We rent inspection aircraft to firms that check power lines, pipelines and wind farms. Battery machines come home too soon for this work, so we want a quadcopter that runs on a hydrogen fuel cell.

1. We need 100 a year.
2. It carries a 10 kg payload at a take-off mass of 40 kg, so it may weigh 30 kg fuelled and without payload.
3. The fuel cell gives 5 kW on a 52 V main supply and is fed from our 350 bar filling stations. One filling lasts 60 minutes of hover at 40 kg.
4. Full lift is at least 1.6 times the take-off weight, for gusts.
5. If the gas or the fuel cell fails, at least 5 minutes of hover remain for landing.
6. With the rotors turning it needs no more than 2.25 m in length and width.
7. One person folds it without tools to fit 800 mm wide, 1,550 mm long and 700 mm high in a van.
8. Our cameras and sensors hang from four M5 threads on a 36 mm square, need 250 mm of free height, and plug into a four-pole, T-coded M12 socket with power and CAN.
9. Customers land badly. The landing gear must survive three times the take-off weight, all on one side.
10. Blades and legs get broken. Each must be replaceable from outside with hand tools.
11. It works from 5 to 35 °C and in light rain.
12. A hydrogen leak must be noticed and the gas shut off without the pilot. There must be a stop control on the outside.
13. For road transport, the driver must be able to break the main electrical supply without taking off a cover.

---

**What 40 kg asks of four rotors**

Each rotor hovers at 40 × 9.81 / 4 = 98 N. I set the rotors 1,025 mm apart with discs of 1,004 mm, which leaves about 20 mm between discs and a span of 2.03 m. Larger discs would save power but lengthen every arm. The ideal power is √(98³ / (2 × 1.225 × 0.79)) = 0.70 kW. At 75 % rotor efficiency that is 0.93 kW at the shaft. With 85 % for motor and controller, four rotors draw 4.4 kW, so at 15 °C a 5 kW stack should just hold the hover and run its own fans.

The structure has two main load cases:
- a gust, with 200 N of lift on one rotor
- a landing on one side, 3 × 40 × 9.81 = 1,177 N, or 589 N on each of two legs

**Layout choices**

| Question | Taken | Rejected | Why it loses |
|---|---|---|---|
| Peak power | 5 kW stack and 900 Wh battery | Stack alone | Full throttle takes 4 × 54 A × 52 V = 11 kW, and a stack fault leaves nothing to land on |
| Cylinder | Lengthwise, under the frame | On top | 595 + 194 = 789 mm high; the limit is 700 |
| | | Crosswise | Its valve would reach 364 mm from the middle, far outside the skids at 171 |
| Folding | Level, toward the tail | Downward | The front rotor is 517 mm from its hinge, which is 370 mm above the floor |
| Arm lock | Screwed sleeve over the hinge | Hinge pin and latch | 0.06 mm of play in 20 mm of bush is 1.6 mm at the rotor |
| Frame | Two 1.9 mm plates, 60 mm apart | One 3.8 mm plate | 113 N m over a root's 52 mm width gives 900 MPa |

The stack stands behind the middle and the battery lies in the nose to balance it.

**Rotor drive**

Hover at 2,050 rpm takes 930 W / 215 rad/s = 4.3 N m. The motor is rated at 5 N m and peaks at 8, so it drives the hub directly, with no reducer. Peak lift is about 98 × 8 / 4.3 = 182 N.

Two 6001 bearings sit 30 mm apart. An estimated hub moment of 18 N m in side wind puts 600 N on each, against a dynamic rating of about 5 kN.

The blades swing on pivots so that they fold, and their own pull straightens them in flight. That pull is about 0.237 kg × 0.19 m × (293 rad/s)² = 3.9 kN. A cast aluminium tang inside each blade takes it to the pivot. Over some 140 mm² beside the eye this averages 28 MPa; I estimate the peak at the bore at 73 MPa, still to be tested.

**Arms that fold and stay tight**

The arm is a 50 × 46 carbon tube. At its dowel holes a gust gives 200 N × 461 mm / 3,110 mm³ = 30 MPa. Stiffness matters more than strength, hence high-modulus fibre.

The sleeve screws onto the root with an M58 × 1.5 thread and pulls the arm's collar against the root's face. The pin then only guides the fold. A sprung pawl drops into 24 notches in the sleeve's rim, so vibration cannot unscrew it.

Each root passes its moment to the plates as a couple: 113 N m / 62 mm = 1.8 kN per plate, shared by two 4 mm dowels.

**Cells, air and hydrogen**

Eighty cells give 52 V at 0.65 V each. At 5 kW they shed 4.6 kW of heat. Four 92 mm fans should draw 0.18 m³/s, which warms the air by 4,600 / (0.18 × 1.15 × 1,005) = 22 K. Eight tie rods press the cells with 8 × 1.67 = 13 kN, and disc springs keep up that force as the stack warms and sets.

The 12 litre cylinder holds 0.29 kg at 350 bar. At 52 % efficiency that is 5.0 kWh. Its shut-off, the inlet and the purge valve are all normally closed. One hydrogen detector sits high in the hood and one in the fans' exhaust.

**Landing gear**

The legs are 28 × 0.8 mm tube and lean 20°. A bad landing bends the leg where it enters the frame: 589 N × 118 mm / 452 mm³ = 154 MPa, well inside 7075-T6. Cross braces hold the legs from spreading.

**Materials and processes at 100 a year**

| Pieces | Material | Process and what it asks |
|---|---|---|
| Frame plates | 7075-T6 | Laser cut; dowel holes reamed in one set-up so that both dowels of a root enter together |
| Roots, sockets, sleeves, carriers, bells | 6061-T6 | Turned, then milled or drilled; the fits of sleeve and bell are cut in one chucking |
| Hubs, stack end plates | 7075-T6 | Milled, with pockets for mass |
| Pod clamps | 6063-T6 | Sawn from their own extrusion, so the section is constant |
| Blades | PPS-GF40 on A356 tangs | Injection moulded over investment castings; 800 a year carry the tools |
| Leg blocks, feet, brace ends, hood, nose, shoulders | PA12 | Nylon powder printing; no tools, and bosses are free |
| Legs, skids; braces | 7075-T6; 6063-T6 | Sawn and drilled tube; the bent braces need the softer alloy |
| Saddles; cylinder bands | Acetal; 5052-H32 | Routed; laser cut and bent |
| Canopy | ASA | Vacuum formed over one male tool |

Arm tubes, motor kits, cell pack, converter, battery packs, fans, cylinder, regulator and valves are bought.

**Leads and hose**

Two power wires and a signal lead run inside each arm, with two loose turns past the hinge to feed the fold. The 6 mm hydrogen hose is clipped under the frame and rises through grommets beside the stack to the inlet valve.

**Assembly and service**

Pods, arms, stack and hood are built on the bench. Beams, roots, battery tray, converter and saddles go on the lower plate, then the stack, then the upper plate. Landing gear, arms, boards, battery and cylinder follow. Covers, hubs and blades come next, and the loop key last.

A leg comes out downward with the frame closed, after its bolt, its brace screw and the skid are off. The rear left foot also holds the compass, whose lead must be unplugged first. The front legs' bolts lie behind the nose shell, so there canopy and shell come off first. Two M6 bolts free a pair of blades, which are balanced and replaced together.

**Check against the brief**

1. *100 a year:* met by the processes above.
2. *Mass and payload:* missed. I estimate the fuelled aircraft at 34.3 kg, not 30. Within 40 kg it carries 5.7 kg. With 10 kg it weighs 44.3 kg. The rotors then need 4.4 × 1.108^1.5 = 5.1 kW, more than the stack gives, so the battery drains even in hover and the flight is shorter. No cheap change saves 4.3 kg, so I ask the buyer: is 5.7 kg enough, less what stiffer arms, a stiffer frame, larger cells, a larger cylinder and stronger motors will weigh, or do we pay for a lighter stack, battery and cylinder? Until then take-off stays at 40 kg, which keeps the motors within their rating.
3. *5 kW, 52 V, 350 bar:* voltage and pressure are met by the bought units' ratings; the power is narrowly missed, because the converter loses about 135 W of the stack's 5 kW. The cell pack must be rated 5.14 kW, with larger cells; the mass and heat that they add have to be worked out. *60 minutes:* to be tested. 5.0 kWh over 4.9 kW, fans and converter loss included, gives 61 minutes at 15 °C, with only the battery behind it. At 35 °C thinner air raises the rotors' 4.4 kW by 3 %, which leaves 59: missed, so a larger cylinder has to be worked out.
4. *Lift of 1.6:* to be tested; 182 / 98 gives 1.86, or 1.68 at 44.3 kg. With the 10 kg all on one side, the rotors there reach their limit first and leave 1.68 / 1.074 = 1.56: missed. For that load, motors and controllers must peak at 8.2 N m.
5. *Reserve for landing:* to be tested; 17.4 Ah / 84 A gives 12 minutes from a full battery.
6. *Span:* met, 2.03 m.
7. *Folding:* met, about 715 × 1,390 × 595 mm, by hand. A hook-and-loop strap for each rotor, not yet in the model, is to tie the folded blades to their arm for the road. The rear blades point away from their arm, so there the strap goes round both blades, beyond their widest part, and back on both sides of the motor to the arm.
8. *Payload:* thread pattern and socket met, and free height met at 290 mm above the skid. The two stations lie 169 mm to either side, because the cylinder fills the middle, so a skid crosses a camera's view straight down; I ask the buyer whether his cameras can work round it. 10 kg on one side moves the centre of mass by 38 mm, and the rotors there need 4.3 × 1.108 × 1.074 = 5.1 N m, just over their rating, which must rise with the peak in point 4.
9. *Hard landing:* to be tested, the printed joints above all. The legs hold by calculation on level ground. A stone under the middle of a skid, at its drain hole, is harder on the gear. With the legs' 0.8 mm wall it would give up to 1,177 N × 609 mm / 4 / 300 mm³ = 597 MPa, above the tube's yield point of about 500. The skids therefore have a 1.2 mm wall: 1,177 N × 609 mm / 4 / 428 mm³ = 419 MPa, for 0.1 kg more.
10. *Blades and legs:* met with hand tools, though a front leg needs two covers off first.
11. *Weather:* to be tested. On a 35 °C day the cells should reach about 63 °C, which leaves little margin; the larger cells' cooling has to be worked out against their maker's limit. The speed controllers' boxes have sealed lids but open into the arms at their cable holes, which must be sealed round the leads, and the motors and the stack are open to the air.
12. *Leak and stop:* detectors, closing valves and a stop button are fitted; the response is to be tested. Neither detector would catch a leak at the regulator, well behind the fans, so a third must be added there. The button also works in flight, where a single false signal could stop the rotors. The stop therefore takes two signals, each on its own contact and wire, so that one false one does nothing. One line must rise and the other fall, so a short between them does nothing either. As one broken wire then disables the button, the rotors do not arm unless both are sound.
13. *Breaking the supply:* met once the stack is shut down, by a loop key under the nose, which parts the two battery packs. Each pack stays live at 26 V.

The weak spot I would test first is vibration. With the frame's give, I estimate that the arms bend at 32 to 38 Hz, and the rotors hover at 34. Every rotor is therefore balanced on its motor, at assembly and after each change of blades, with stick-on weights in the hub cap's recess. But a chipped blade undoes that in flight, so the tubes and the frame, which has most of the give, must both be stiffened until the arms bend clear above full throttle's 34 × √1.86 = 46 Hz, or gusts would bring the shaking back; the added mass has to be worked out.

**Arms that shake, cells too small**

The model that follows does not yet have the stiffer arms and frame, the larger cells and cylinder, the stronger motors and controllers, the third detector, the sealed cable holes or the straps. All hold up its release, as do the buyer's answers on payload and view.

design.py (build123d, millimetres) builds the pieces and their assembly, and ends with product, the parts list, where each made piece names the folder of its shop programs. Its other words: bodies: what moves as one, the first standing still; joins: how the copies of a body hold; joints: a tree, each at 0 in the pose drawn; stops: copies that meet at the end of a range; followers: pushed along until they touch; cables: drawn only; order: each copy with the way it comes from, and how far; show: about six seconds of the product at work; limbs: a latch, tab or flap that bends as part of its piece; carries: the load of its use; yearly: how many are made in a year; spec: the ratings, loads, sizes and flows of such a product; drives: what moves each axis; tools: tool points with their payload; balances: it walks, flies, swims or balances; tolerances: datums, sizes and fits that matter, by piece. Part 1 of 5:

FILE: design.py
"""Hydrogen fuel cell quadcopter, 40 kg class. The nose points to -y. Heights count from the arms' axes."""

import math
from functools import cache

from build123d import *


def sin(angle):
    return math.sin(math.radians(angle))


def cos(angle):
    return math.cos(math.radians(angle))


def both(points):
    """The points and their mirror images in x."""
    return [(side * p[0], *p[1:]) for p in points for side in (1, -1)]


def whole(half):
    """A closed outline from its right half."""
    return [*half, *((-x, y) for x, y in reversed(half))]


def circle_of(radius, angles):
    return [(radius * cos(a), radius * sin(a)) for a in angles]


# ---------------------------------------------------------------- layout
ARM_Z = 370  # arms' axes above the floor
ROTOR_PITCH = 1025
HEADINGS = (-130, -50, 135, 45)  # arms 1 to 4: front left, front right, rear left, rear right
FRONT_REACH, REAR_REACH = 517, 455  # fold pin to rotor axis
FRONT_FOLD, REAR_FOLD = 130.5, 45  # rearward
SPINS = (1, -1, -1, 1)  # 1: anticlockwise from above
ROTOR_ANGLES = (-47, 56, 49, -45)
REACHES = (FRONT_REACH, FRONT_REACH, REAR_REACH, REAR_REACH)
SIDES = (-1, 1, -1, 1)
ENDS = (-1, -1, 1, 1)
CLEAR = {3: 3.4, 4: 4.5, 5: 5.5, 6: 6.6}  # clearance holes
CLINCH_HOLE = {3: 4.2, 4: 5.4, 5: 6.4}
NUT = {4: (7, 3.2), 5: (8, 4.7), 6: (10, 3), 12: (18, 6)}  # across flats, high
INSERT_LENGTH = 6

# ---------------------------------------------------------------- fold joint (x along the arm, from the fold pin)
TUBE_D, TUBE_WALL = 50, 2  # carbon tube 50 x 46
PIN_D, PIN_LENGTH, PIN_KNURL, PIN_Y = 8, 36, 7, 16
ROOT_BACK, ROOT_FRONT, ROOT_WIDTH = -62, -30, 52  # block between the frame plates
ROOT_BORE, ROOT_WEB, ROOT_WAY, ROOT_WINDOW = 46, -29, 25, 26
GROMMET_BORE, POD_GROMMET = 19, 9  # passes the XT60 plug of the pod's lead
ROOT_SCREWS = [(x, y) for x in (-37, -55) for y in (20, -20)]
ROOT_DOWELS, ROOT_DOWEL, ROOT_DOWEL_HOLE = [(-46, 20), (-46, -20)], 8, 7  # they take the arm's moment into the plates
ROOT_DOWEL_ZONE, PLATE_DOWEL_ZONE = 0.025, 0.045  # position tolerances of the dowel holes
ROOT_HOLE, POD_HOLE, STRIP_HOLE, BARREL_HOLE = 13, 11, 9, 10.2
LOCK_D, LOCK_PITCH, LOCK_END = 58, 1.5, -12  # thread M58 x 1.5
RING_X, RING_GROOVE_D, RING_GROOVE_W = -25.7, 55, 2.65  # O-ring 55 x 2
PILOT_D, JOINT_FACE, COLLAR_END = 53.9, 28, 34
FORK_GAP, FORK_FLOOR, EAR_BORE, EAR_BORE_END, EAR_RELIEF = 20.2, -23, 44, 9, 3
EAR_POCKET_D, EAR_SOLID, EAR_POCKET_CORNER = 43, 7, 8  # the ears stay solid only round the pin
PIN_SEAT_D, PIN_SEAT_Z = 13, 18
TONGUE, BUSH_D, BUSH_FLANGE = 18, 10, 15
SPIGOT_D, SPIGOT_BORE, SPIGOT_END, DOWEL_X, DOWEL_D = 45.7, 39, 72, 56, 4
SOCKET_WAY, SOCKET_WAY_Y = 22, -7
SLEEVE_START, SLEEVE_END, SLEEVE_D, SLEEVE_FLARE_D = -28, 40, 59, 66
SLEEVE_CONE, SLEEVE_SEAM = (-20, 8), 24
SLEEVE_LIP_D, SLEEVE_BORE, SLEEVE_MOUTH, SLEEVE_THREAD = 50.5, 54, 58.5, (-23, -11)  # the mouth squeezes the greased O-ring by an eighth
SLEEVE_PARK = 200  # slid out this far for folding
NOTCHES, NOTCH_WIDTH, NOTCH_DEPTH, NOTCH_END, NOTCH_CORNER = 24, 5, 2.2, -22, 0.8  # in the sleeve's rim, for the pawl
FLUTES, FLUTE_D, FLUTE_DEPTH = 8, 4.763, 1.8  # grips on the sleeve's cone
LATCH_WIDTH, LATCH_TIP, LATCH_END, LATCH_FINGER, LATCH_DROOP, LATCH_RIB = 28, 12, 42, 7, 3, 2
LATCH_PAD, LATCH_PAD_WIDTH, LATCH_TOP, LATCH_SPRING, LATCH_THICK = 5, 12, -33.6, (-49, -31), 2.5
PAWL_PLAY, PAWL_CREST, PAWL_RAMP, LIMITER = 0.3, 1.5, 30, (6, 9, 0.8)
CLIP_THICK, CLIP_BORE, CLIP_OUTER, CLIP_MOUTH, CLIP_TIP = 14, 50.4, 70, 46.2, 17
CLIP_LIP, CLIP_ROOT, LEAD_IN = 11, (-27, 13), 35  # the jaws spring 1.9 each, and hold 6 N m at the fold
CLIP_AT = 80  # along the folded rear arm
CLIP_BOLT_X, CLIP_BOLT_PITCH = 141, 18
CATCH_AT, CATCH_WIDTH, CATCH_UNDER, CATCH_TOP, CATCH_TIP = 140, 20, 26, 39, 5  # along the folded front arm
CATCH_BARB, CATCH_BEYOND, CATCH_NOSE = 8, 21, 10
CATCH_FOOT, CATCH_PITCH, CATCH_KNEE = (5, 40, 54), 28, 22

# ---------------------------------------------------------------- motor pod (x outward, from the rotor axis)
CLAMP_FROM, CLAMP_TO, CLAMP_BORE, CLAMP_D = -52, 46, 50.1, 55
CLAMP_PAD, CLAMP_LUG, CLAMP_SLIT, CLAMP_BOTTOM, PINCH_Z = 44, 12, 2, -41, -34.5
PINCH_X, LUG_CORNER = (-38, -3, 32), 10
CLAMP_SEAM_X, CLAMP_SEAM, CLAMP_SEAM_ARC, CLAMP_SEAM_RUN_OUT = 22, (1, 0.5), (-50, 22), 20  # it runs out short of pad and lug
POD_SCREWS = [(x, y) for x in (36, -42) for y in (17, -17)]
CABLE_X, CABLE_HOLE, LAMP_SCREW_X = 8, 22, 38
BOX_PLAN = [(50, 21), (0, 46), (-62, 46), (-95, 38)]
BOX_BOTTOM, BOX_TOP, LID_TOP, BOX_CORNER = 30, 53, 58, 6
BOX_WALL, BOX_FLOOR, BOX_BOSS, POCKET_CORNER = 3, 3, 11, 3.5
BOX_CORD, BOX_GROOVE = 1, (1.2, 0.8)  # O-ring in the box's rim, squeezed by a fifth
LID_LIP, LID_LIP_CORNER, LID_PILOT, LID_PLAY = 1.5, 5, 2, 0.1  # a lip centres the motor plate in the box, and a pilot the carrier in the plate
LID_SCREWS, LID_THREAD = [(x, side * y) for x, y in ((8, 37), (-86, 32)) for side in (1, -1)], 12  # the pair under the bell goes in from below
LID_POCKETS, LID_POCKET, LID_POCKET_DEPTH = [(-65, 17), (-65, -17)], (28, 30), 3
LID_PLUGS = [(39, 16), (39, -16)]  # screws under the bell's rim, which close the plate's fixture holes
LID_HOLE = 44
BOARD = 1.6
ESC_PLAN, ESC_Z, ESC_BOSS = [(44, 18), (22, 29), (-2, 29), (-2, 41), (-64, 41), (-78, 37), (-78, 26), (-91, 26)], 36, 7
ESC_SCREWS = [(x, y) for x in (19, -75) for y in (22, -22)]
ESC_INLET, ESC_INLET_HOLE, ESC_PHASE_HOLE = [(CABLE_X, 5), (CABLE_X, -5)], 4.4, 3.6
HEAT_PAD_X, HEAT_PAD = -30, (44, 50, 3.5)  # the board squeezes it to 3
CARRIER_SCREWS = circle_of(29, (45, 112, -112, -45))
PHASE_LEADS, PHASE_HOLE, PHASE_WAY = circle_of(30, (146, 180, 214)), 7, 8.5  # holes in carrier and motor plate
PHASE_PIN, PHASE_PIN_Z, PHASE_SOCKET = 4, (40, 57), (5.5, 11)  # bullet plugs, which mate as the motor goes on its box
PHASE_CUP, PHASE_CUP_Z, PHASE_BUSH, PHASE_BUSH_Z = (5.4, 4.1), (50, 52), 8, 49.2  # the pin's solder cup, and the bush that covers it right through the plate
CARRIER_D, CARRIER_FLANGE, CARRIER_SHOULDER, CARRIER_NECK, CARRIER_TOP = 70, 63, 42, 33, 103.5
CARRIER_BORE, CARRIER_RELIEF = 24.5, 30
SHAFT_D, BEARING_D, BEARING_W, BEARING_Z = 12, 28, 8, (66, 96)  # bearings 6001
BEARING_SEAT = BEARING_D - 0.02
SPACER_PLAY = 0.4  # between the inner rings, so that the wave washer preloads both bearings against the carrier's shoulders
SHAFT_HEAD_D, SHAFT_HEAD, SHAFT_FILLET = 22, 3, 0.6
SHAFT_SEAT = SHAFT_D + 0.045  # press fit H7/x6 in the bell, which carries the hub's moment
STATOR_D, STATOR_BORE, STATOR_FROM, STATOR_TO, SLOTS, POLES = 87, 38, 71, 93, 36, 42
MAGNET_D, MAGNET_BORE, MAGNET_FROM, MAGNET_TO = 97, 88, 70, 94
BELL_D, BELL_BOTTOM, BELL_SHOULDER, BELL_CROWN_D, BELL_CROWN, BELL_TOP = 100, 64, 100, 86, 108.5, 112
BELL_BOSS_D, BELL_CEILING = 44, 104.5
VENTS, VENT_FROM, VENT_TO, VENT_SPOKE = 8, 27, 45.5, 5
HUB_SCREWS = circle_of(15.5, (45, 135, 225, 315))  # propeller face: four M4 on a 31 mm circle
HUB_LENGTH, HUB_WIDTH, HUB_TOP, HUB_SEAT = 84, 46, 122, 117.7
HUB_REGISTER = SHAFT_HEAD + 0.5  # deeper than the shaft's head is high, so that the hub seats on the bell alone
HUB_WALL, HUB_POCKET, HUB_BOSS, HUB_POCKET_CORNER = 2, 8, 14, 3  # pockets in the underside, outside the seat on the bell
PIVOT_X, PIVOT_D, PIVOT_SEAT, BLADE_ROOT, BLADE_HEEL, BLADE_DRAFT = 22, 10, 1.5, 13, 20, 5
BLADE_BUSH, BLADE_BUSH_PRESS = (12, 12), 0.05  # plain bearing 10 x 12 x 12, pressed in the eye
BLADE_GATE = 0.3 - BLADE_HEEL  # a flat on the heel, where the gate is cut off
BLADE_SPRING, BLADE_SHIM, BLADE_WASHER = 1.2, 0.3, 0.5  # the spring lies below, so that lift seats the blade on solid
BLADE_Z = HUB_TOP + BLADE_SPRING + BLADE_SHIM + BLADE_ROOT / 2
CAP_BOTTOM = BLADE_Z + BLADE_ROOT / 2 + BLADE_WASHER
CAP_LENGTH, CAP_THICK, CAP_RECESS, CAP_RECESS_DEPTH, CAP_CHAMFER = 104, 6, (80, 28), 2.2, 1.5
CAP_BOSS, CAP_BOSS_HEIGHT, PIVOT_WASHER = 14, 1.2, 1.6
CAP_SEAT = CAP_BOTTOM + CAP_THICK - CAP_RECESS_DEPTH + CAP_BOSS_HEIGHT  # the pivot bolts then end 1.6 above the bell
LOCK_WASHER = 1.8
BLADE_LENGTH = 480  # as long as leaves 20 mm between the discs
BLADE_TIP, BLADE_EDGE = 9, 1
BLADE_CONE, BLADE_CONE_FROM = 1.5, 30  # the blade rises outward, so that its own pull takes up the lift's bending
# span, leading edge y, trailing edge y, leading edge z, trailing edge z, thickness, camber, fullness (1: the root's rounded bar, 0: the aerofoil)
# The sections are thickest at a quarter of the chord, and stay thick far out, so that the blade doesn't flutter below 3400 rpm.
BLADE_ROWS = [(-24, 18.5, -18.5, 0, 0, 14.4, 0, 1), (14, 18.5, -18.5, 0, 0, 14.4, 0, 1), (34, 18.5, -19, 0.4, -0.8, 12.6, 0, 0.8), (52, 20.5, -25, 2, -4.5, 10.4, 0.5, 0.45),
              (72, 28, -42, 4, -13, 7.4, 2, 0.12), (96, 38, -58, 6, -20, 5.2, 3.4, 0), (122, 42, -63, 6.5, -21, 4.4, 4, 0), (174, 40, -61, 6, -17, 4.4, 3.8, 0),
              (252, 35, -53, 5, -11.5, 4.4, 3.2, 0), (338, 28, -43, 4, -7, 4.1, 2.4, 0), (412, 21, -34, 3, -4.2, 3.3, 1.8, 0), (483, 14, -25, 2.2, -2.4, 2.2, 1.1, 0)]
TANG_HEEL, TANG_EYE, TANG_FILLET, TANG_KEY, TANG_KEYS = 16.5, 18, 1.5, 4, (20, 35, 50)  # the metal core of the blade's root; the resin keys through three holes
TANG_ROWS = [(0.3 - TANG_HEEL, 15.3, -15.3, 0, 0, 6.6, 0, 1), (14, 15.3, -15.3, 0, 0, 6.6, 0, 1), (34, 15.5, -15.5, 0.3, -0.7, 6, 0, 0.9), (52, 17.5, -19, 1.7, -3.4, 4.4, 0.3, 0.6),
             (72, 24.5, -15, 3.5, -4.5, 2.8, 0.6, 0.6), (96, 25, 5, 4.1, 0.1, 1.8, 0.1, 1)]
HOLDER_FROM, HOLDER_FLANGE, HOLDER_FACE, HOLDER_SPIGOT = 31, 48, 53, 43
LAMP_D, LAMP_SCREWS = 38, [(0, 13), (0, -13)]
LENS_D, LENS_LENGTH, LENS_WALL, LENS_EDGE, LENS_TAB, LENS_DRAFT = 48, 19, 2.4, 7, 45, 2
LENS_TOP_TAB, LENS_DISH = 29, (28, 0.5)

# ---------------------------------------------------------------- centre frame
GAP, PLATE = 60, 1.9
DECK = GAP / 2 + PLATE
FRAME_EDGE = [(88, -176), (126, -142), (141, -110), (181, -77), (160, -30), (160, 0), (176, 135), (188, 151), (151, 188), (149, 300), (125, 312)]
LOWER_NOSE, UPPER_NOSE = (52, -246), (74, -204)
LOWER_OPENING = [(119.5, 8), (119.5, 168), (114, 174), (114, 212)]
UPPER_OPENING = [(137, 14), (137, 145), (120, 162), (114, 174), (114, 212)]
FLOOR_WINDOW, TAIL_WINDOW = ((0, -104), (104, 140)), ((0, 262), (140, 52))
UPPER_WAYS, UPPER_WAY, LOWER_WAYS, LOWER_WAY = both([(112, -46)]), (34, 52), both([(88, -55)]), (24, 32)
BEAM_LENGTH, BEAM_FLANGE, BEAM_WALL, BEAM_X, BEAM_Y, TAIL_Y = 160, 20, 2, 160, 38, 312
BEAM_NUTS = [(11, y) for y in (-62, 0, 62)]
CROSS_Y = 7  # a beam under the strip between battery and stack, which the arms' lift compresses
LONGERON_AT, LONGERON_LENGTH = (117, 219), 86  # from the rear root to the rear leg
LONGERON_NUTS = [(BEAM_NUTS[0][0], y) for y in (-35, 0, 35)]
MOUNT_D, MOUNT_H, MOUNT_THREAD = 15, 15, 5.5  # rubber mounts
PAYLOAD_EDGE, PAYLOAD_THICK, PAYLOAD_GAP = [(160, -51), (196, -20), (196, 34), (160, 49), (139, 49), (139, 9)], 3.04, 15
PAYLOAD_Y, PAYLOAD_WINDOW, OUTSIDE_SOCKET_X, OUTSIDE_SOCKET_D = -21, (170, 32), 102, 12
SOCKET_HOLE, SOCKET_GROMMET_BORE = 20, 16  # in the lower plate, over each socket
# A station on each side of the cylinder, with 290 of free height under it. Either takes the 10 kg, or the two share them.
STATION, STATION_PITCH = (169, 7), 36  # payload face: four M5, 36 x 36
PAYLOAD_NUTS = both([(STATION[0] + i * STATION_PITCH / 2, STATION[1] + k * STATION_PITCH / 2) for i in (1, -1) for k in (1, -1)])
# Two packs in series. The front one lifts out, and the rear one then slides out from under the shelf.
BATTERY_Y, BATTERY, BATTERY_Z = -104, (144, 82, 86), -25
BATTERY_POLE_Y, BATTERY_POLES, BATTERY_SOCKET, BATTERY_GRIP = 29, (67, 76), (8, 10), (60, 10, 70)
BATTERY_PAD, KEEPER, KEEPER_Y, KEEPER_PAD, KEEPER_SCREWS = (112, 56), (70, 42), -183, (66, 18), both([(22, -196.5)])  # the keeper holds the front pack down
ISOLATOR_AT, ISOLATOR, ISOLATOR_FLANGE, ISOLATOR_POLES = (53, -206), (11, 22, 12), (20, 32, 7), 11  # loop key under the nose, between the two packs
ISOLATOR_SCREWS, ISOLATOR_KEY = [(7, 12.5), (-7, -12.5)], 22
TRAY_WALL, TRAY_FLOOR, TRAY_PLAY, TRAY_TOP, LEDGE = 2, 3, 0.6, 36, (76, 30, -2)
BATTERY_STRIP = (16, 148, 2)
CONVERTER_Y, CONVERTER, CONVERTER_SCREWS = -146, (160, 84, 42), both([(62, -162), (62, -112)])
CONVERTER_IN, CONVERTER_OUT, CONVERTER_LEAD_Z = 46, 72, -53
# Its two fans blow 0.013 m3/s through 0.07 m2 of fins, which keeps the case within 30 K of the air at 135 W of loss.
CONVERTER_FINS, CONVERTER_FIN, CONVERTER_FAN, CONVERTER_FAN_AT = (40, 3), (1, 10), (60, 15), both([(31, -137)])
SPACERS, SPACER_H = both([(85, -80), (85, -34)]), 32
SHELF_Y, SHELF, SHELF_WINDOW, SHELF_Z = -64, (184, 78), (96, 40), DECK + SPACER_H
PDB, PDB_SCREWS, PDB_Z = (140, 76), both([(63, 33.5), (63, -33.5)]), SHELF_Z + 8
PDB_FRONT, PDB_BATTERY = dict(radio=-42, pilot=44), (11, -28)  # x of the sockets; the battery's terminals
PDB_BACK, PDB_BACK_Y = dict(link=-42, satellites=-28, compass=-16, charger=0, control=16, stop=28, payload=46), 33
PDB_SIDE = dict(rear=-21, converter=0, front=21)  # y of the sockets and terminals
PDB_TERMINALS = [PDB_BATTERY, (PDB[0] / 2 - 8, PDB_SIDE["converter"])]
TERMINAL_PINS, TERMINAL_PITCH, TERMINAL_HOLE = 5, 2.54, 1.48  # press-fit terminals M6, 250 A
PDB_SIGNALS = dict(rear=(44, -7), front=(44, 7))  # upright sockets, on both sides
PILOT_Y, AUTOPILOT, RADIO, FOAM = -216, (84, 44, 16), (70, 26, 14), 4

# ---------------------------------------------------------------- landing gear and cylinder
GEAR_Y, LEG_TOP = 77, (105.5, -206.5)  # the gear's middle; the front right leg at the lower plate, from there
LEG_LEAN, LEG_BEARING, LEG_D = 20, 34, 28
LEG_WALL, SKID_WALL, BRACE_WALL = 0.8, 1.2, 1.2  # legs and skids are hard-drawn tube; the brace is bent, and so of a softer alloy
LEG_ABOVE, LEG_BOLT, LEG_HOLE, BLOCK_D, BLOCK_BOLT, BLOCK_SEAT = 48, 36, 33, 36, 21, 19
SKID_D, FOOT_D, FOOT_FROM, FOOT_TO, FOOT_NECK = 25, 32, -15, 34, 30
FOOT_SPIGOT, FOOT_BOLT_Y, FOOT_SEAT, PRINT_PLAY = 28, 25, 15, 0.4
# The compass sits in the rear left foot, far from the stack's current. It goes in from the sole, one way round only, and the skid shuts it in.
COMPASS, COMPASS_KEY, COMPASS_RIB, COMPASS_Z, LEAD_NOTCH = (14, 10, 30), 3, 1.2, 15, 9
SKID_DRAIN = 3
LEG_BELOW = (ARM_Z - GAP / 2 - FOOT_D / 2) / cos(LEG_LEAN)  # to the skid's axis
BRACE_AT, BRACE_D, BRACE_RADIUS, BRACE_ANGLE, BRACE_END = 130, 18, 300, 14, 24
BRACE_HORNS = (9.5, 6)  # the cradle of the brace's end stops short of a feather edge on both sides
CRUSH_D, CRUSH_LENGTH, CRUSH_SEAT = 8, 27, -12.57  # spacer through the leg, under the brace's screw
LEG_UP = Vector(-sin(LEG_LEAN) * sin(LEG_BEARING), sin(LEG_LEAN) * cos(LEG_BEARING), cos(LEG_LEAN))
BRACE_HALF = LEG_TOP[0] - BRACE_AT * LEG_UP.X
BRACE_STRAIGHT = (BRACE_HALF - BRACE_RADIUS * sin(BRACE_ANGLE)) / cos(BRACE_ANGLE) - BRACE_END
SKID_HALF = -LEG_TOP[1] + LEG_BELOW * LEG_UP.Y
CYLINDER_D, CYLINDER_Z = 194, -192
CYLINDER_BARREL, CYLINDER_DOME, CYLINDER_NECK = 374, 72, 284  # 12 litres
SADDLE_Y, SADDLE_THICK, SADDLE_HALF, SADDLE_POST, SADDLE_BAR, SADDLE_RING = 157, 12, 121, 19, 14, 9
SADDLE_R, SADDLE_BOTTOM, CRADLE_X, BARREL_Z = 101, -188, 111, (-46, -175)
LINER, LINER_WIDTH = 6, 24  # foam, which saddle and band squeeze to 4; it still grips a cylinder that is 2 under size
BAND, BAND_WIDTH, BAND_WRAP, BAND_SPACER, BAND_BEND, BAND_EAR = 1.52, 16, 160, 8, 2, 17
BAND_EAR_Z = SADDLE_BOTTOM - BAND_SPACER - BAND
BAND_STRAIGHT = (BAND_EAR_Z - CYLINDER_Z - BAND_BEND + (SADDLE_R + BAND + BAND_BEND) * cos(BAND_WRAP / 2)) / sin(BAND_WRAP / 2)

# ---------------------------------------------------------------- covers
RIM_Y, RIM_Z, RIM_SLOPE, RIM_SEAM = -122, 38, 4, 0.3  # the canopy's rim falls toward the nose
CANOPY_WALL, CANOPY_CREASE, CANOPY_SCREW_Y, CANOPY_SCREW_X, CANOPY_BACK_SCREW = 2, 5, -92, 56, (140, 11)
# corners of the canopy's facets: across, along the rim's plane, above it
CANOPY = dict(nose=(58, -132, 0), cheek=(94, -56, 0), corner=(136, -17, 0), wide=(174, 34, 0), waist=(160, 108, 0),
              nose_top=(56, -126, 33), corner_top=(131, -12, 33), wide_top=(165, 38, 31), waist_top=(157, 106, 14),
              knee=(106, 105, 62), fold=(115, 105, 59), ridge=(103, -26, 50), apex=(0, 54, 68), crest=(64, 101, 114), crown=(78, 101, 114))
NOSE_WALL, NOSE_BOTTOM, NOSE_LIP, NOSE_END = 2.2, -36, 7, -128
NOSE_SCREWS, NOSE_POST_Z = both([(54, -228), (92, -158)]), 14
SHOULDER_PLAN = [(137, -13), (159, -13), (160, 3), (180, 163), (142, 248), (137, 248)]
SHOULDER_EDGE, SHOULDER_TOP, SHOULDER_SLOPE, SHOULDER_WALL = 38, 50, 0.5, 1.8
SHOULDER_SCREWS = [(BEAM_X - BEAM_NUTS[1][0], BEAM_Y), (143, 212)]

# ---------------------------------------------------------------- power unit
STACK_Y, STACK_Z, CELLS, CELL_PITCH, CELL_DEPTH, CELL_HEIGHT = 85, 38, 80, 2.4, 110, 200
COLLECTOR, INSULATOR, FILTER, FILTER_EAR, STACK_COVER = 0.61, 1.5, 6, 32, 2
END_PLATE, END_FLOOR, END_RIB, ROD_RIB, END_CORNER, END_SLOT, END_SLOT_PITCH = 16, 2.5, 2, 7, 8, (42, 10.5), 60
END_X = CELLS * CELL_PITCH / 2 + COLLECTOR + INSULATOR
STACK_HALF = END_X + END_PLATE
ROD_X, ROD_ROWS, ROD_LUG, ROD_SEAT, ROD_LENGTH = 61.5, (-84, -28, 28, 84), 14, 5.5, 230
# The rods press the cells with 13 kN. The springs at their two ends have 2.4 of stroke together, and are reset to this height after running in.
DISC_SPRING = (4.2, 12, 7.6)
SHIM = 1.5  # between end plate and duct or hood, peeled to suit the length of each stack
HOSE_D, HOSE_HOLE, P_CLIP = 6, 9, (9, 1.5)
END_SCREW_X, PORT_Y, PORT_D, PORT_PITCH, GAS_HOLE = 50, 84, 9.73, 0.907, 6  # port G1/8
PORT_RING, PORT_RING_HOLE, PORT_PAD = (11, 2.6), 16.4, 22  # O-ring between cells and end plate, squeezed to 2.11
TAB_X, TAB_WIDTH, TAB_HOLE_Y = -35, 16, -113
TERMINAL_BOX, TERMINAL_WALL, TERMINAL_GRIP = ((83, 20, -87), (103, 62, -64.5)), 2, (5, 6.8)  # opposite corners
THERMISTOR_AT, CELL_TAPS_AT = (22.5, 89), (-22.5, 100)
BRACKET, BRACKET_WALL, BRACKET_LENGTH, STACK_MOUNT_X, STACK_MOUNT_Y = (20, 35), 3, 114, 127, 40
DUCT, DUCT_BEND, DUCT_Y, DUCT_SIDE, DUCT_TOP, DUCT_NOTCH = 1.21, 1.5, 165, 38, 29, (-18, 23, 17)
DUCT_GAP, DUCT_SEAL = 1.9, (8, 3)  # foam between the duct and the live cells
FAN, FAN_DEPTH, FAN_BORE, FAN_HOLES, FAN_PITCH = 92, 38, 88, 82.5, 96  # 92 mm fans
FAN_CENTRES = [(x * FAN_PITCH / 2, z * FAN_PITCH / 2) for z in (-1, 1) for x in (-1, 1)]
FAN_SCREWS = [(x + k * math.copysign(FAN_HOLES / 2, x), z + k * math.copysign(FAN_HOLES / 2, z)) for x, z in FAN_CENTRES for k in (1, -1)]
GUARD, GUARD_SLOT, GUARD_RINGS, GUARD_EAR = (190, 208), 7, (23.5, 32, 40.5), (30, 16)
GUARD_TOP = GUARD[1] / 2 + GUARD_EAR[1]
SNIFFER, SNIFFER_SCREWS = (30, 36, 12), both([(10, GUARD_TOP - 7)])  # hydrogen detector in the fans' exhaust, on the guard's middle ear
HOOD_FRONT, HOOD_BACK, HOOD_WALL, HOOD_HALF, HOOD_BOTTOM, HOOD_DECK = 8, 63, 2, 134, 42, 193
HOOD_SHOULDER = [(HOOD_HALF, 166), (110, 187), (72, 206), (58, 206), (58, HOOD_DECK)]
HOOD_STEP = [(HOOD_HALF, 174), (108, 174), (104, 189)]  # the right shoulder carries the fittings
HOOD_OPEN, HOOD_SLOTS, HOOD_SLOT, HOOD_SLOT_Z = 156, 13, (13, 58), 77
TOP_BOX, TOP_BOX_Y, TOP_BOX_CORNER, TOP_SCREW_X, TOP_SCREW_Z = (112, 94, 32), 53, 6, 46, 198
TOP_CHEEK, TOP_CHEEK_WIDTH = [(16, 206.5), (16, 208.5), (50, 218), (HOOD_BACK, 218), (HOOD_BACK, 206.5)], 9  # they reach over the hood's shoulders
LAMP_WINDOW, LAMP_WINDOW_Z = (16, 6), 202
DIMPLE, TOP_DIMPLE_Y, FRONT_DIMPLE = (5, 0.6), 36, (-24, 208)
TOP_VENT, TOP_VENT_Z = (20, 3), 220
CONTROL, CONTROL_Z, CONTROL_SCREWS = (92, 52), HOOD_DECK + 6, both([(41, 21), (41, -21)])
DECK_WAYS, DECK_WAY = (19, 88), (78, 12)
CONTROL_FRONT = dict(service=-31, supply=-16, detector=-1, indicator=8, start=16, stop=26)  # x of the sockets
CONTROL_REAR = dict(purge=-33.5, regulator=-24, fan1=-13.5, fan3=-4.5, fan4=4.5, fan2=13.5, thermistor=THERMISTOR_AT[0], inlet=31.5)
SNIFFER_SOCKET, TAP_SOCKET = (38, 2), (38, -10)
SUPPLY_PEG, SUPPLY_PEG_PITCH, SUPPLY_PEG_Y = 3, 4.7, -21.1  # pegs of the supply's Micro-Fit socket
DETECTOR, DETECTOR_X, DETECTOR_Z = (92, 18, 16), 40, 168
STRIP, STRIP_Z, STRIP_CORNER, STRIP_RECESS = (222, 50, 12), 134, 5, (24, 34, 1.5)
STRIP_WALL, STRIP_SCREWS = 2.5, both([(76, 16), (76, -16)])
BUTTON_X, BUTTON_Y, BUTTON_D = 95, 6, 16  # M16 x 1
ANTENNA_AT, START_AT = (119, 44), (117, 22)
HOOD_CLIPS, HOOD_LEAD = [(92.5, 171), (-92.5, 171), (118, 115)], 2.5  # screws in the hood's front, for the clips of three leads

# ---------------------------------------------------------------- where the main groups stand
RISING, FALLING = (Align.CENTER, Align.CENTER, Align.MIN), (Align.CENTER, Align.CENTER, Align.MAX)
X, Y, Z = Vector(1, 0, 0), Vector(0, 1, 0), Vector(0, 0, 1)
BODY = Pos(0, 0, ARM_Z)
PODS = [BODY * Pos(s * ROTOR_PITCH / 2, e * ROTOR_PITCH / 2) * Rot(0, 0, h) for s, e, h in zip(SIDES, ENDS, HEADINGS)]
ARMS = [pod * Pos(-reach, 0) for pod, reach in zip(PODS, REACHES)]
JOINTS = [arm * Rot(0 if side > 0 else 180, 0, 0) for arm, side in zip(ARMS, SIDES)]  # left joints lie upside down
ROTORS = [pod * Rot(0, 0, a - h) for pod, a, h in zip(PODS, ROTOR_ANGLES, HEADINGS)]
PIVOTS = [rotor * Rot(0, 0, a) * Pos(PIVOT_X, 0) for rotor in ROTORS for a in (0, 180)]
RIM = Pos(0, RIM_Y, RIM_Z) * Rot(RIM_SLOPE, 0, 0)
STACK = BODY * Pos(0, STACK_Y, STACK_Z)
STACK_ENDS = [STACK * Rot(0, a, 0) * Plane.YZ.location for a in (0, 180)]  # right, left
GEARS = [BODY * Pos(0, GEAR_Y) * Rot(0, 0, a) for a in (0, 180)]  # front, rear
BEAMS = [BODY * Pos(-BEAM_X, BEAM_Y), BODY * Pos(BEAM_X, BEAM_Y) * Rot(0, 180, 0), *(BODY * Pos(0, y) * Rot(0, 0, -90) for y in (TAIL_Y, CROSS_Y))]


def point(place, *xyz):
    return (place * Pos(*xyz)).position


def way(place, direction):
    return point(place, *direction) - place.position


def plan(place, *xyz):
    return tuple(point(place, *xyz))[:2]


def facing(at, direction):
    """A place whose z looks along direction."""
    return Plane(at, z_dir=direction).location


def folded(arm, angle, along):
    """The place on a folded right arm's axis, with x outward and y along the tube."""
    return ARMS[arm] * Pos(0, PIN_Y) * Rot(0, 0, angle) * Pos(along, -PIN_Y) * Rot(0, 0, -90)


def leg_plane(side):
    """A front leg where it meets the lower plate: z up the leg, x outward toward the brace's bolt."""
    up = Vector(side * LEG_UP.X, LEG_UP.Y, LEG_UP.Z)
    return Plane((0, 0, 0), x_dir=X * side - up * LEG_UP.X, z_dir=up)


def across(place):
    """The place and its twin on the left, for pieces that are symmetric in height."""
    return [place, BODY * Rot(0, 180, 0) * BODY.inverse() * place]


REAR_CLIP = folded(3, REAR_FOLD, CLIP_AT)
CLIP_BOLTS = both([(CLIP_BOLT_X, REAR_CLIP.position.Y + k * CLIP_BOLT_PITCH / 2) for k in (1, -1)])
FRONT_CATCH = folded(1, FRONT_FOLD, CATCH_AT).position
CATCHES = [BODY * Pos(side * BEAM_X, FRONT_CATCH.Y) * Rot(0, 0, 90 - 90 * side) for side in (-1, 1)]  # left, right
CATCH_REACH = FRONT_CATCH.X + CATCH_BEYOND - BEAM_X
LONGERONS = across(BODY * Pos(*LONGERON_AT))  # right, left
CATCH_NUTS = [FRONT_CATCH.Y - BEAM_Y + k * CATCH_PITCH / 2 for k in (1, -1)]
CORNERS = [(gear, side) for gear in GEARS for side in (1, -1)]  # front right, front left, rear left, rear right
BLOCKS = [gear * Pos(side * LEG_TOP[0], LEG_TOP[1], -GAP / 2) for gear, side in CORNERS]
LEGS = [block * leg_plane(side).location for block, (_, side) in zip(BLOCKS, CORNERS)]
FEET = [block * Pos(-leg_plane(side).z_dir * LEG_BELOW) * Rot(0, side * math.degrees(math.atan2(LEG_UP.X, LEG_UP.Z)), 0) for block, (_, side) in zip(BLOCKS, CORNERS)]
BRACE_TILT = Rot(-math.degrees(math.atan2(LEG_UP.Y, LEG_UP.Z)), 0, 0)
BRACES = [gear * Pos(0, LEG_TOP[1], -GAP / 2) * Pos(0, -BRACE_AT * LEG_UP.Y, -BRACE_AT * LEG_UP.Z) * BRACE_TILT for gear in GEARS]
BLOCK_BOLTS = [plan(block, side * x, y) for block, (_, side) in zip(BLOCKS, CORNERS) for x, y in circle_of(BLOCK_BOLT, (LEG_BEARING, LEG_BEARING + 180))]
ROOT_HOLES = [plan(arm, *p) for arm in ARMS for p in ROOT_SCREWS]
DOWEL_HOLES = [plan(arm, *p) for arm in ARMS for p in ROOT_DOWELS]
BEAM_HOLES = [plan(beam, *p) for beam in BEAMS for p in BEAM_NUTS] + [plan(beam, *p) for beam in LONGERONS for p in LONGERON_NUTS]
PAYLOAD_BOLTS = [plan(beam, *p) for beam in BEAMS[:2] for p in BEAM_NUTS[:2]]
STACK_WAYS = both([(STACK_MOUNT_X, STACK_Y)])  # hose on the right, purge lead on the left
STACK_MOUNTS = both([(STACK_MOUNT_X, STACK_Y + k * STACK_MOUNT_Y) for k in (-1, 1)])
SADDLES = [gear * Pos(0, -SADDLE_Y) for gear in GEARS]
SADDLE_HOLES = [plan(saddle, side * CRADLE_X, 0) for saddle in SADDLES for side in (1, -1)]


# ================================================================ sketches that several pieces use
def outline(points, corner=0.0, plane=Plane.XY):
    with BuildSketch(plane) as s:
        Polygon(*points, align=None)
        if corner:
            fillet(s.vertices(), corner)
    return s.sketch


def about_z(rows):
    """The half section (diameter, z) of a round piece."""
    return outline([(d / 2, z) for d, z in rows], plane=Plane.XZ)


def about_x(rows):
    return outline([(x, d / 2) for d, x in rows])


def level(z):
    return Plane.XY.offset(z)


def mirrored(piece, plane=Plane.YZ):
    with BuildPart() as p:
        add(mirror(piece, plane, mode=Mode.PRIVATE))
    return p.part


def box_plan(z):
    return outline([*BOX_PLAN, *((x, -y) for x, y in reversed(BOX_PLAN))], BOX_CORNER, level(z))


# ================================================================ fold joints and arms
ROOT_TURNED = [(LOCK_D, ROOT_FRONT), (LOCK_D, RING_X - RING_GROOVE_W / 2), (RING_GROOVE_D, RING_X - RING_GROOVE_W / 2), (RING_GROOVE_D, RING_X + RING_GROOVE_W / 2),
               (LOCK_D, RING_X + RING_GROOVE_W / 2), (LOCK_D, LOCK_END - 1), (LOCK_D - 2, LOCK_END), (PILOT_D, LOCK_END), (PILOT_D, JOINT_FACE - 1), (PILOT_D - 2, JOINT_FACE)]
EAR_CUT = [(JOINT_FACE, PIN_Y), (JOINT_FACE - EAR_RELIEF, PILOT_D / 2 + 0.5), (JOINT_FACE + 1, PILOT_D / 2 + 0.5), (JOINT_FACE + 1, PIN_Y)]


def ear_pocket(plane=Plane.XY):
    with BuildSketch(plane) as s:
        Circle(EAR_POCKET_D / 2)
        with Locations((EAR_SOLID, 0)):
            Rectangle(EAR_POCKET_D, EAR_POCKET_D, align=(Align.MIN, Align.CENTER), mode=Mode.SUBTRACT)
        fillet(s.vertices(), EAR_POCKET_CORNER)
    return s.sketch


@cache
def make_root():
    with BuildPart() as p:
        with BuildSketch(Plane.YZ.offset(ROOT_BACK)):
            RectangleRounded(ROOT_WIDTH, GAP, 3)
        extrude(amount=ROOT_FRONT - ROOT_BACK)
        revolve(about_x([(0, ROOT_FRONT), *ROOT_TURNED, (0, JOINT_FACE)]), Axis.X)
        revolve(about_x([(0, ROOT_BACK), (ROOT_BORE, ROOT_BACK), (ROOT_BORE, ROOT_WEB), (ROOT_WAY, ROOT_WEB), (ROOT_WAY, EAR_BORE_END),
                         (EAR_BORE, EAR_BORE_END), (EAR_BORE, JOINT_FACE), (0, JOINT_FACE)]), Axis.X, mode=Mode.SUBTRACT)
        with BuildSketch(Plane.YZ.offset(FORK_FLOOR)):
            Rectangle(2 * LOCK_D, FORK_GAP)
        extrude(amount=JOINT_FACE - FORK_FLOOR, mode=Mode.SUBTRACT)
        extrude(ear_pocket(Plane.YZ.offset(FORK_FLOOR)), EAR_BORE_END - FORK_FLOOR, mode=Mode.SUBTRACT)
        extrude(outline(EAR_CUT), GAP / 2, both=True, mode=Mode.SUBTRACT)  # lets the collar swing away
        with Locations((0, PIN_Y, PIN_SEAT_Z)):
            Cylinder(PIN_SEAT_D / 2, GAP / 4, align=RISING, mode=Mode.SUBTRACT)
            Hole(PIN_D / 2)
        with Locations(((ROOT_BACK + ROOT_FRONT) / 2, 0)):
            Hole(ROOT_WINDOW / 2)
        with Locations(*(facing((x, y, k * GAP / 2), Z * k) for x, y in ROOT_SCREWS for k in (1, -1))):
            Hole(2, ROOT_HOLE)
        with Locations(*(facing((x, y, k * GAP / 2), Z * k) for x, y in ROOT_DOWELS for k in (1, -1))):
            Hole(DOWEL_D / 2, ROOT_DOWEL_HOLE)
            Hole(DOWEL_D / 2 - 0.1, ROOT_DOWEL_HOLE + 0.6)
    return p.part


SOCKET_TURNED = [(PILOT_D, JOINT_FACE), (PILOT_D, COLLAR_END - 0.5), (PILOT_D - 1, COLLAR_END), (SPIGOT_D, COLLAR_END), (SPIGOT_D, SPIGOT_END - 0.8), (SPIGOT_D - 1.6, SPIGOT_END)]


@cache
def make_socket():
    with BuildPart() as p:
        revolve(about_x([(0, JOINT_FACE), *SOCKET_TURNED, (SPIGOT_BORE, SPIGOT_END), (SPIGOT_BORE, COLLAR_END), (0, COLLAR_END)]), Axis.X)
        with BuildSketch():
            with Locations((0, PIN_Y)):
                Circle(TONGUE / 2)
                Rectangle(JOINT_FACE, TONGUE, align=(Align.MIN, Align.CENTER))
                Circle(BUSH_D / 2, mode=Mode.SUBTRACT)
        extrude(amount=TONGUE / 2, both=True)
        with BuildSketch(Plane.YZ.offset(JOINT_FACE)):
            with Locations((SOCKET_WAY_Y, 0)):
                Circle(SOCKET_WAY / 2)
        extrude(amount=COLLAR_END - JOINT_FACE, mode=Mode.SUBTRACT)
        with Locations((DOWEL_X, 0)):
            Hole(DOWEL_D / 2)
    return p.part


SLEEVE_OUTSIDE = [(SLEEVE_D - 2, SLEEVE_END), (SLEEVE_D, SLEEVE_END - 1), (SLEEVE_D, SLEEVE_CONE[1]), (SLEEVE_FLARE_D, SLEEVE_CONE[0]), (SLEEVE_FLARE_D, SLEEVE_START + 1), (SLEEVE_FLARE_D - 2, SLEEVE_START)]
SLEEVE_RELIEF = (LOCK_D + 0.4, SLEEVE_THREAD[1] + 3.15)
SLEEVE_SEAM_SIZE = (0.9, 0.4)
FLUTE_CIRCLE = (SLEEVE_FLARE_D + FLUTE_D) / 2 - FLUTE_DEPTH


@cache
def make_sleeve():
    start, end = SLEEVE_THREAD
    inside = [(SLEEVE_MOUTH + 1.4, SLEEVE_START), (SLEEVE_MOUTH, SLEEVE_START + 1), (SLEEVE_MOUTH, start), (LOCK_D, start), (LOCK_D, end), (SLEEVE_RELIEF[0], end), SLEEVE_RELIEF,
              (SLEEVE_BORE, SLEEVE_RELIEF[1]), (SLEEVE_BORE, COLLAR_END), (SLEEVE_LIP_D, COLLAR_END), (SLEEVE_LIP_D, SLEEVE_END)]
    with BuildPart() as p:
        revolve(about_x(SLEEVE_OUTSIDE + inside), Axis.X)
        with BuildSketch():
            with Locations((SLEEVE_SEAM, SLEEVE_D / 2)):
                Rectangle(SLEEVE_SEAM_SIZE[0], 2 * SLEEVE_SEAM_SIZE[1])
        revolve(axis=Axis.X, mode=Mode.SUBTRACT)
        with BuildSketch(Plane.YZ.offset(SLEEVE_START)):
            with PolarLocations(SLEEVE_FLARE_D / 2, NOTCHES):
                RectangleRounded(2 * NOTCH_DEPTH, NOTCH_WIDTH, NOTCH_CORNER)
        extrude(amount=NOTCH_END - SLEEVE_START, mode=Mode.SUBTRACT)
        with BuildSketch(Plane.YZ.offset(SLEEVE_START)):
            with PolarLocations(FLUTE_CIRCLE, FLUTES):
                Circle(FLUTE_D / 2)
        extrude(amount=SLEEVE_CONE[1] - SLEEVE_START, mode=Mode.SUBTRACT)
    return p.part


def arm_tube(reach):
    """The tube's maker cuts, slots and drills it, wet and with diamond tools."""
    with BuildPart() as p:
        with BuildSketch(Plane.YZ.offset(COLLAR_END)):
            Circle(TUBE_D / 2)
            Circle(TUBE_D / 2 - TUBE_WALL, mode=Mode.SUBTRACT)
        extrude(amount=reach + CLAMP_TO - COLLAR_END)
        with Locations((DOWEL_X, 0)):
            Hole(DOWEL_D / 2)
        with BuildSketch():  # open to the end, so that the pod slides on with its leads
            SlotCenterPoint((reach + CLAMP_TO, 0), (reach + CABLE_X, 0), CABLE_HOLE)
        extrude(amount=TUBE_D, mode=Mode.SUBTRACT)
        with Locations(facing((reach + LAMP_SCREW_X, 0, 0), Y)):
            Hole(3.1 / 2)
    return p.part


@cache
def make_front_tube():
    return arm_tube(FRONT_REACH)


@cache
def make_rear_tube():
    return arm_tube(REAR_REACH)


def pawl():
    """Square toward -y, where the sleeve would unscrew; ramped toward +y, where it tightens, and toward +x, where it comes on."""
    crest, side = NOTCH_DEPTH - PAWL_PLAY - SLEEVE_FLARE_D / 2, PAWL_PLAY - NOTCH_WIDTH / 2
    high, start, end = crest - LATCH_TOP, SLEEVE_START + 0.5, NOTCH_END - PAWL_PLAY
    ramp = high * cos(PAWL_RAMP) / sin(PAWL_RAMP)
    with BuildPart() as p:
        extrude(outline([(side, LATCH_TOP), (side + PAWL_CREST + ramp, LATCH_TOP), (side + PAWL_CREST, crest), (side, crest)], plane=Plane.YZ), -SLEEVE_START, both=True)
        extrude(outline([(start, LATCH_TOP), (end + 0.6, LATCH_TOP), (end + 0.6 - high, crest), (start, crest)], plane=Plane.XZ), NOTCH_WIDTH, both=True, mode=Mode.INTERSECT)
    return p.part

@cache
def make_latch():
    """A sprung pawl under the root. It clicks into the sleeve's notches, and 7 N down on the finger's tip frees it."""
    (start, end), pad = LATCH_SPRING, ROOT_SCREWS[2][0]
    under, sole, tip = LATCH_TOP - LATCH_THICK, LATCH_TOP - LATCH_FINGER, LATCH_TOP - LATCH_DROOP
    with BuildPart() as p:
        with BuildSketch(Plane.XZ) as finger:
            Polygon((pad, LATCH_TOP), (pad, under), (end, under), (end + 8, sole), (10, sole), (LATCH_END, tip - 5), (LATCH_END, tip), (10, LATCH_TOP), align=None)
            fillet(finger.vertices().group_by(Axis.X)[-1], 2)
            fillet(finger.vertices().sort_by_distance((end, under, 0))[0], 3)
        extrude(amount=LATCH_WIDTH / 2, both=True)
        with BuildSketch() as taper:
            half = [(pad, LATCH_WIDTH / 2), (NOTCH_END, LATCH_WIDTH / 2), (LATCH_END, LATCH_TIP / 2)]
            Polygon(*half, *((x, -y) for x, y in reversed(half)), align=None)
            fillet(taper.vertices().group_by(Axis.X)[-1], 5)
        extrude(amount=GAP, both=True, mode=Mode.INTERSECT)
        with BuildPart(mode=Mode.SUBTRACT):  # hollow underneath, between two ribs
            extrude(outline([(end, under), (10, under), (LATCH_END, tip - LATCH_THICK), (LATCH_END, -GAP), (end, -GAP)], plane=Plane.XZ), LATCH_WIDTH, both=True)
            with BuildSketch():
                add(taper.sketch)
                offset(amount=-LATCH_RIB)
            extrude(amount=GAP, both=True, mode=Mode.INTERSECT)
        add(pawl())
        with BuildSketch(level(-DECK - LATCH_PAD)):
            with Locations((pad, 0)):
                SlotCenterToCenter(2 * ROOT_SCREWS[2][1], LATCH_PAD_WIDTH, rotation=90)
            with Locations(*ROOT_SCREWS[2:]):
                Circle(LIMITER[0] / 2, mode=Mode.SUBTRACT)
        extrude(amount=LATCH_PAD)
    return p.part


@cache
def make_arm_catch():
    """On the side beam. The folded front tube lifts the finger by its ramp, and the barb snaps down behind it."""
    thick, wide, high = CATCH_FOOT
    barb, tip = TUBE_D / 2 - CATCH_BARB, CATCH_REACH + CATCH_NOSE
    ramp, thin = (CATCH_NOSE - 2) * sin(LEAD_IN) / cos(LEAD_IN), CATCH_UNDER + CATCH_TIP
    with BuildPart() as p:
        with BuildSketch(Plane.YZ):
            RectangleRounded(wide, high, 5)
            with GridLocations(CATCH_PITCH, 0, 2, 1):
                Circle(CLEAR[4] / 2, mode=Mode.SUBTRACT)
        extrude(amount=thick)
        with BuildSketch(Plane.XZ) as finger:
            Polygon((thick, -12), (CATCH_KNEE, CATCH_UNDER), (CATCH_REACH - 6, CATCH_UNDER), (CATCH_REACH, barb), (CATCH_REACH + 2, barb), (tip, barb + ramp), (tip, thin),
                    (CATCH_REACH - 6, thin + 0.5), (55, CATCH_TOP - 3), (CATCH_KNEE, CATCH_TOP), (12, CATCH_TOP), (thick, high / 2), align=None)
            for corner, radius in (((CATCH_KNEE, CATCH_UNDER), 8), ((tip, thin), 5), ((CATCH_REACH, barb), 1.2), ((CATCH_REACH - 6, CATCH_UNDER), 3)):
                fillet(finger.vertices().sort_by_distance((*corner, 0))[0], radius)
        extrude(amount=CATCH_WIDTH / 2, both=True)
    return p.part


def clip_jaw(reach):
    """A fork whose lips close behind the folded tube, on a neck that runs reach back from the tube's axis."""
    flare = CLIP_MOUTH / 2 + (CLIP_TIP - CLIP_LIP) * sin(LEAD_IN) / cos(LEAD_IN)
    mouth = [(0, CLIP_MOUTH / 2), (CLIP_LIP, CLIP_MOUTH / 2), (CLIP_TIP, flare), (CLIP_TIP, CLIP_OUTER), (CLIP_OUTER, CLIP_OUTER)]
    with BuildSketch(Plane.XZ) as s:
        Circle(CLIP_OUTER / 2)
        Polygon((-reach, -11), (-20, -20), (-20, 20), (-reach, 11), align=None)
        Circle(CLIP_BORE / 2, mode=Mode.SUBTRACT)
        Polygon(*((x, -z) for x, z in mouth), *reversed(mouth), align=None, mode=Mode.SUBTRACT)
    return s.sketch


@cache
def make_arm_clip():
    reach = REAR_CLIP.position.X - CLIP_BOLT_X
    with BuildPart() as p:
        extrude(clip_jaw(reach), CLIP_THICK / 2, both=True)
        with BuildSketch():
            with Locations((-reach, 0)):
                SlotCenterToCenter(CLIP_BOLT_PITCH, 11, rotation=90)
        extrude(amount=GAP / 2, both=True)
        with Locations((-reach, 0)), GridLocations(0, CLIP_BOLT_PITCH, 1, 2):
            Hole(CLEAR[4] / 2)
    return p.part


# ================================================================ motor pods
def clamp_section(plane=Plane.XY):
    with BuildSketch(plane) as s:
        Circle(CLAMP_D / 2)
        Rectangle(CLAMP_PAD, BOX_BOTTOM, align=(Align.CENTER, Align.MIN))
        Rectangle(CLAMP_LUG, -CLAMP_BOTTOM, align=(Align.CENTER, Align.MAX))
        fillet(s.vertices(), 1.5)
        Circle(CLAMP_BORE / 2, mode=Mode.SUBTRACT)
    return s.sketch


CLAMP_SEAM_PATH = CLAMP_D / 2 - CLAMP_SEAM[1] + CLAMP_SEAM_RUN_OUT


@cache
def make_pod_clamp():
    with BuildPart() as p:
        extrude(clamp_section(Plane.YZ.offset(CLAMP_FROM)), CLAMP_TO - CLAMP_FROM)
        Box(-4 * CLAMP_FROM, CLAMP_SLIT, -2 * CLAMP_BOTTOM, align=FALLING, mode=Mode.SUBTRACT)
        with Locations(level(BOX_BOTTOM)):
            with Locations((CABLE_X, 0)):
                Hole(CABLE_HOLE / 2, BOX_BOTTOM)
            with Locations(*POD_SCREWS):
                Hole(2, POD_HOLE)
        with Locations(*(facing((x, 0, PINCH_Z), Y) for x in PINCH_X)):
            Hole(2, CLAMP_LUG)
            Cylinder(CLEAR[4] / 2, CLAMP_LUG, align=RISING, mode=Mode.SUBTRACT)
        with Locations(facing((LAMP_SCREW_X, 0, 0), Y)):
            Hole(3.1 / 2)
        with BuildSketch(Plane.XZ):  # rounds the lug's ends
            with Locations(((CLAMP_FROM + CLAMP_TO) / 2, CLAMP_BOTTOM)):
                RectangleRounded(CLAMP_TO - CLAMP_FROM, 2 * GAP, LUG_CORNER, align=(Align.CENTER, Align.MIN))
        extrude(amount=CLAMP_D, both=True, mode=Mode.INTERSECT)
        with BuildSketch(Plane.YZ.offset(CLAMP_SEAM_X)):
            SlotArc(Edge.make_circle(CLAMP_SEAM_PATH, start_angle=CLAMP_SEAM_ARC[0], end_angle=CLAMP_SEAM_ARC[1]), 2 * CLAMP_SEAM_RUN_OUT)
            SlotArc(Edge.make_circle(CLAMP_SEAM_PATH, start_angle=180 - CLAMP_SEAM_ARC[1], end_angle=180 - CLAMP_SEAM_ARC[0]), 2 * CLAMP_SEAM_RUN_OUT)
        extrude(amount=CLAMP_SEAM[0], mode=Mode.SUBTRACT)
    return p.part


def box_room(grow=0.0, z=0.0):
    with BuildSketch(level(z)) as s:
        add(box_plan(0))
        offset(amount=-BOX_WALL)
        with Locations(*LID_SCREWS):
            Circle(BOX_BOSS / 2, mode=Mode.SUBTRACT)
        offset(amount=-POCKET_CORNER)
        offset(amount=POCKET_CORNER + grow)
    return s.sketch


@cache
def make_esc_box():
    floor, (groove, groove_depth) = BOX_BOTTOM + BOX_FLOOR, BOX_GROOVE
    with BuildPart() as p:
        extrude(box_plan(BOX_BOTTOM), BOX_TOP - BOX_BOTTOM)
        extrude(box_room(z=floor), BOX_TOP - floor, mode=Mode.SUBTRACT)
        with BuildSketch(level(BOX_TOP)):
            add(box_room((BOX_WALL + groove) / 2))
            add(box_room((BOX_WALL - groove) / 2), mode=Mode.SUBTRACT)
        extrude(amount=-groove_depth, mode=Mode.SUBTRACT)
        with Locations(level(floor)):
            with Locations(*ESC_SCREWS):
                Cylinder(ESC_BOSS / 2, ESC_Z - floor, align=RISING)
                Hole(1.5)
            with Locations(*POD_SCREWS):
                CounterSinkHole(CLEAR[4] / 2, 4.5, BOX_FLOOR, 90)
            with Locations((CABLE_X, 0)):
                Hole(CABLE_HOLE / 2)
            with Locations(*LID_SCREWS[:2]):
                Hole(CLEAR[4] / 2)
        with Locations(level(BOX_TOP)), Locations(*LID_SCREWS[2:]):
            Hole(2, LID_THREAD)
    return p.part


@cache
def make_motor_plate():
    with BuildPart() as p:
        extrude(box_plan(BOX_TOP), LID_TOP - BOX_TOP)
        with BuildSketch(level(LID_TOP)):
            with Locations(*LID_POCKETS):
                RectangleRounded(*LID_POCKET, 5)
        extrude(amount=-LID_POCKET_DEPTH, mode=Mode.SUBTRACT)
        with BuildSketch(level(BOX_TOP)):
            add(box_room(-LID_PLAY))
            with BuildSketch(mode=Mode.SUBTRACT):
                add(box_room(-LID_LIP))
                offset(amount=-LID_LIP_CORNER)
                offset(amount=LID_LIP_CORNER)
        extrude(amount=-LID_LIP)
        Hole(LID_HOLE / 2)
        with Locations(*PHASE_LEADS):
            Hole(PHASE_WAY / 2)
        with Locations(*LID_SCREWS[:2], *LID_PLUGS):
            Hole(2)
        with Locations(*LID_SCREWS[2:]):
            Hole(CLEAR[4] / 2)
        with Locations(*(facing((x, y, BOX_TOP), -Z) for x, y in CARRIER_SCREWS)):
            CounterSinkHole(CLEAR[4] / 2, 4.5, LID_TOP - BOX_TOP, 90)
    return p.part


CARRIER_OUTSIDE = [(CARRIER_NECK - 1, CARRIER_TOP), (CARRIER_NECK, CARRIER_TOP - 0.5), (CARRIER_NECK, STATOR_TO + 1), (STATOR_BORE - 2, STATOR_TO + 1), (STATOR_BORE - 0.06, STATOR_TO),
                   (STATOR_BORE - 0.06, STATOR_FROM), (CARRIER_SHOULDER, STATOR_FROM), (CARRIER_SHOULDER, CARRIER_FLANGE), (CARRIER_D - 1, CARRIER_FLANGE), (CARRIER_D, CARRIER_FLANGE - 0.5), (CARRIER_D, LID_TOP)]
CARRIER_FOOT = LID_TOP - LID_PILOT
CARRIER_PILOT = [(LID_HOLE - LID_PLAY, LID_TOP), (LID_HOLE - LID_PLAY, CARRIER_FOOT + 0.5), (LID_HOLE - LID_PLAY - 1, CARRIER_FOOT)]
CARRIER_LOWER = [(CARRIER_RELIEF, CARRIER_FOOT), (CARRIER_RELIEF, BEARING_Z[0] - 1), (BEARING_SEAT, BEARING_Z[0]), (BEARING_SEAT, BEARING_Z[0] + BEARING_W), (CARRIER_BORE, BEARING_Z[0] + BEARING_W)]
CARRIER_UPPER = [(CARRIER_BORE, BEARING_Z[1]), (BEARING_SEAT, BEARING_Z[1]), (BEARING_SEAT, CARRIER_TOP - 0.5), (BEARING_D + 1, CARRIER_TOP)]


@cache
def make_carrier():
    with BuildPart() as p:
        revolve(about_z(CARRIER_OUTSIDE + CARRIER_PILOT + CARRIER_LOWER + CARRIER_UPPER), Axis.Z)
        with Locations(*CARRIER_SCREWS):
            Hole(2)
        with Locations(*PHASE_LEADS):
            Hole(PHASE_HOLE / 2)
    return p.part


BELL_MOUTH = SHAFT_FILLET + 0.1
BELL_OUTSIDE = [(BELL_BOSS_D - 1, BELL_TOP), (BELL_BOSS_D, BELL_TOP - 0.5), (BELL_BOSS_D, BELL_CROWN), (BELL_CROWN_D, BELL_CROWN), (BELL_D, BELL_SHOULDER), (BELL_D, BELL_BOTTOM)]
BELL_INSIDE = [(MAGNET_D + 0.8, BELL_BOTTOM), (MAGNET_D + 0.06, BELL_BOTTOM + 1), (MAGNET_D + 0.06, MAGNET_TO), (MAGNET_D - 2, MAGNET_TO), (MAGNET_D - 2, BELL_SHOULDER - 0.5), (BELL_CROWN_D - 1, BELL_CEILING), (SHAFT_D, BELL_CEILING)]


def bell_vents():
    with BuildSketch() as s:
        Circle(VENT_TO)
        Circle(VENT_FROM, mode=Mode.SUBTRACT)
        with PolarLocations(0, VENTS // 2, angular_range=180):
            Rectangle(BELL_D, VENT_SPOKE, mode=Mode.SUBTRACT)
        fillet(s.vertices(), POCKET_CORNER)
    return s.sketch


@cache
def make_bell():
    with BuildPart() as p:
        revolve(about_z([*BELL_OUTSIDE, *BELL_INSIDE, (SHAFT_D, BELL_TOP - BELL_MOUTH), (SHAFT_D + 2 * BELL_MOUTH, BELL_TOP)]), Axis.Z)
        extrude(bell_vents(), BELL_TOP, mode=Mode.SUBTRACT)
        with Locations(*HUB_SCREWS):
            Hole(2)
    return p.part
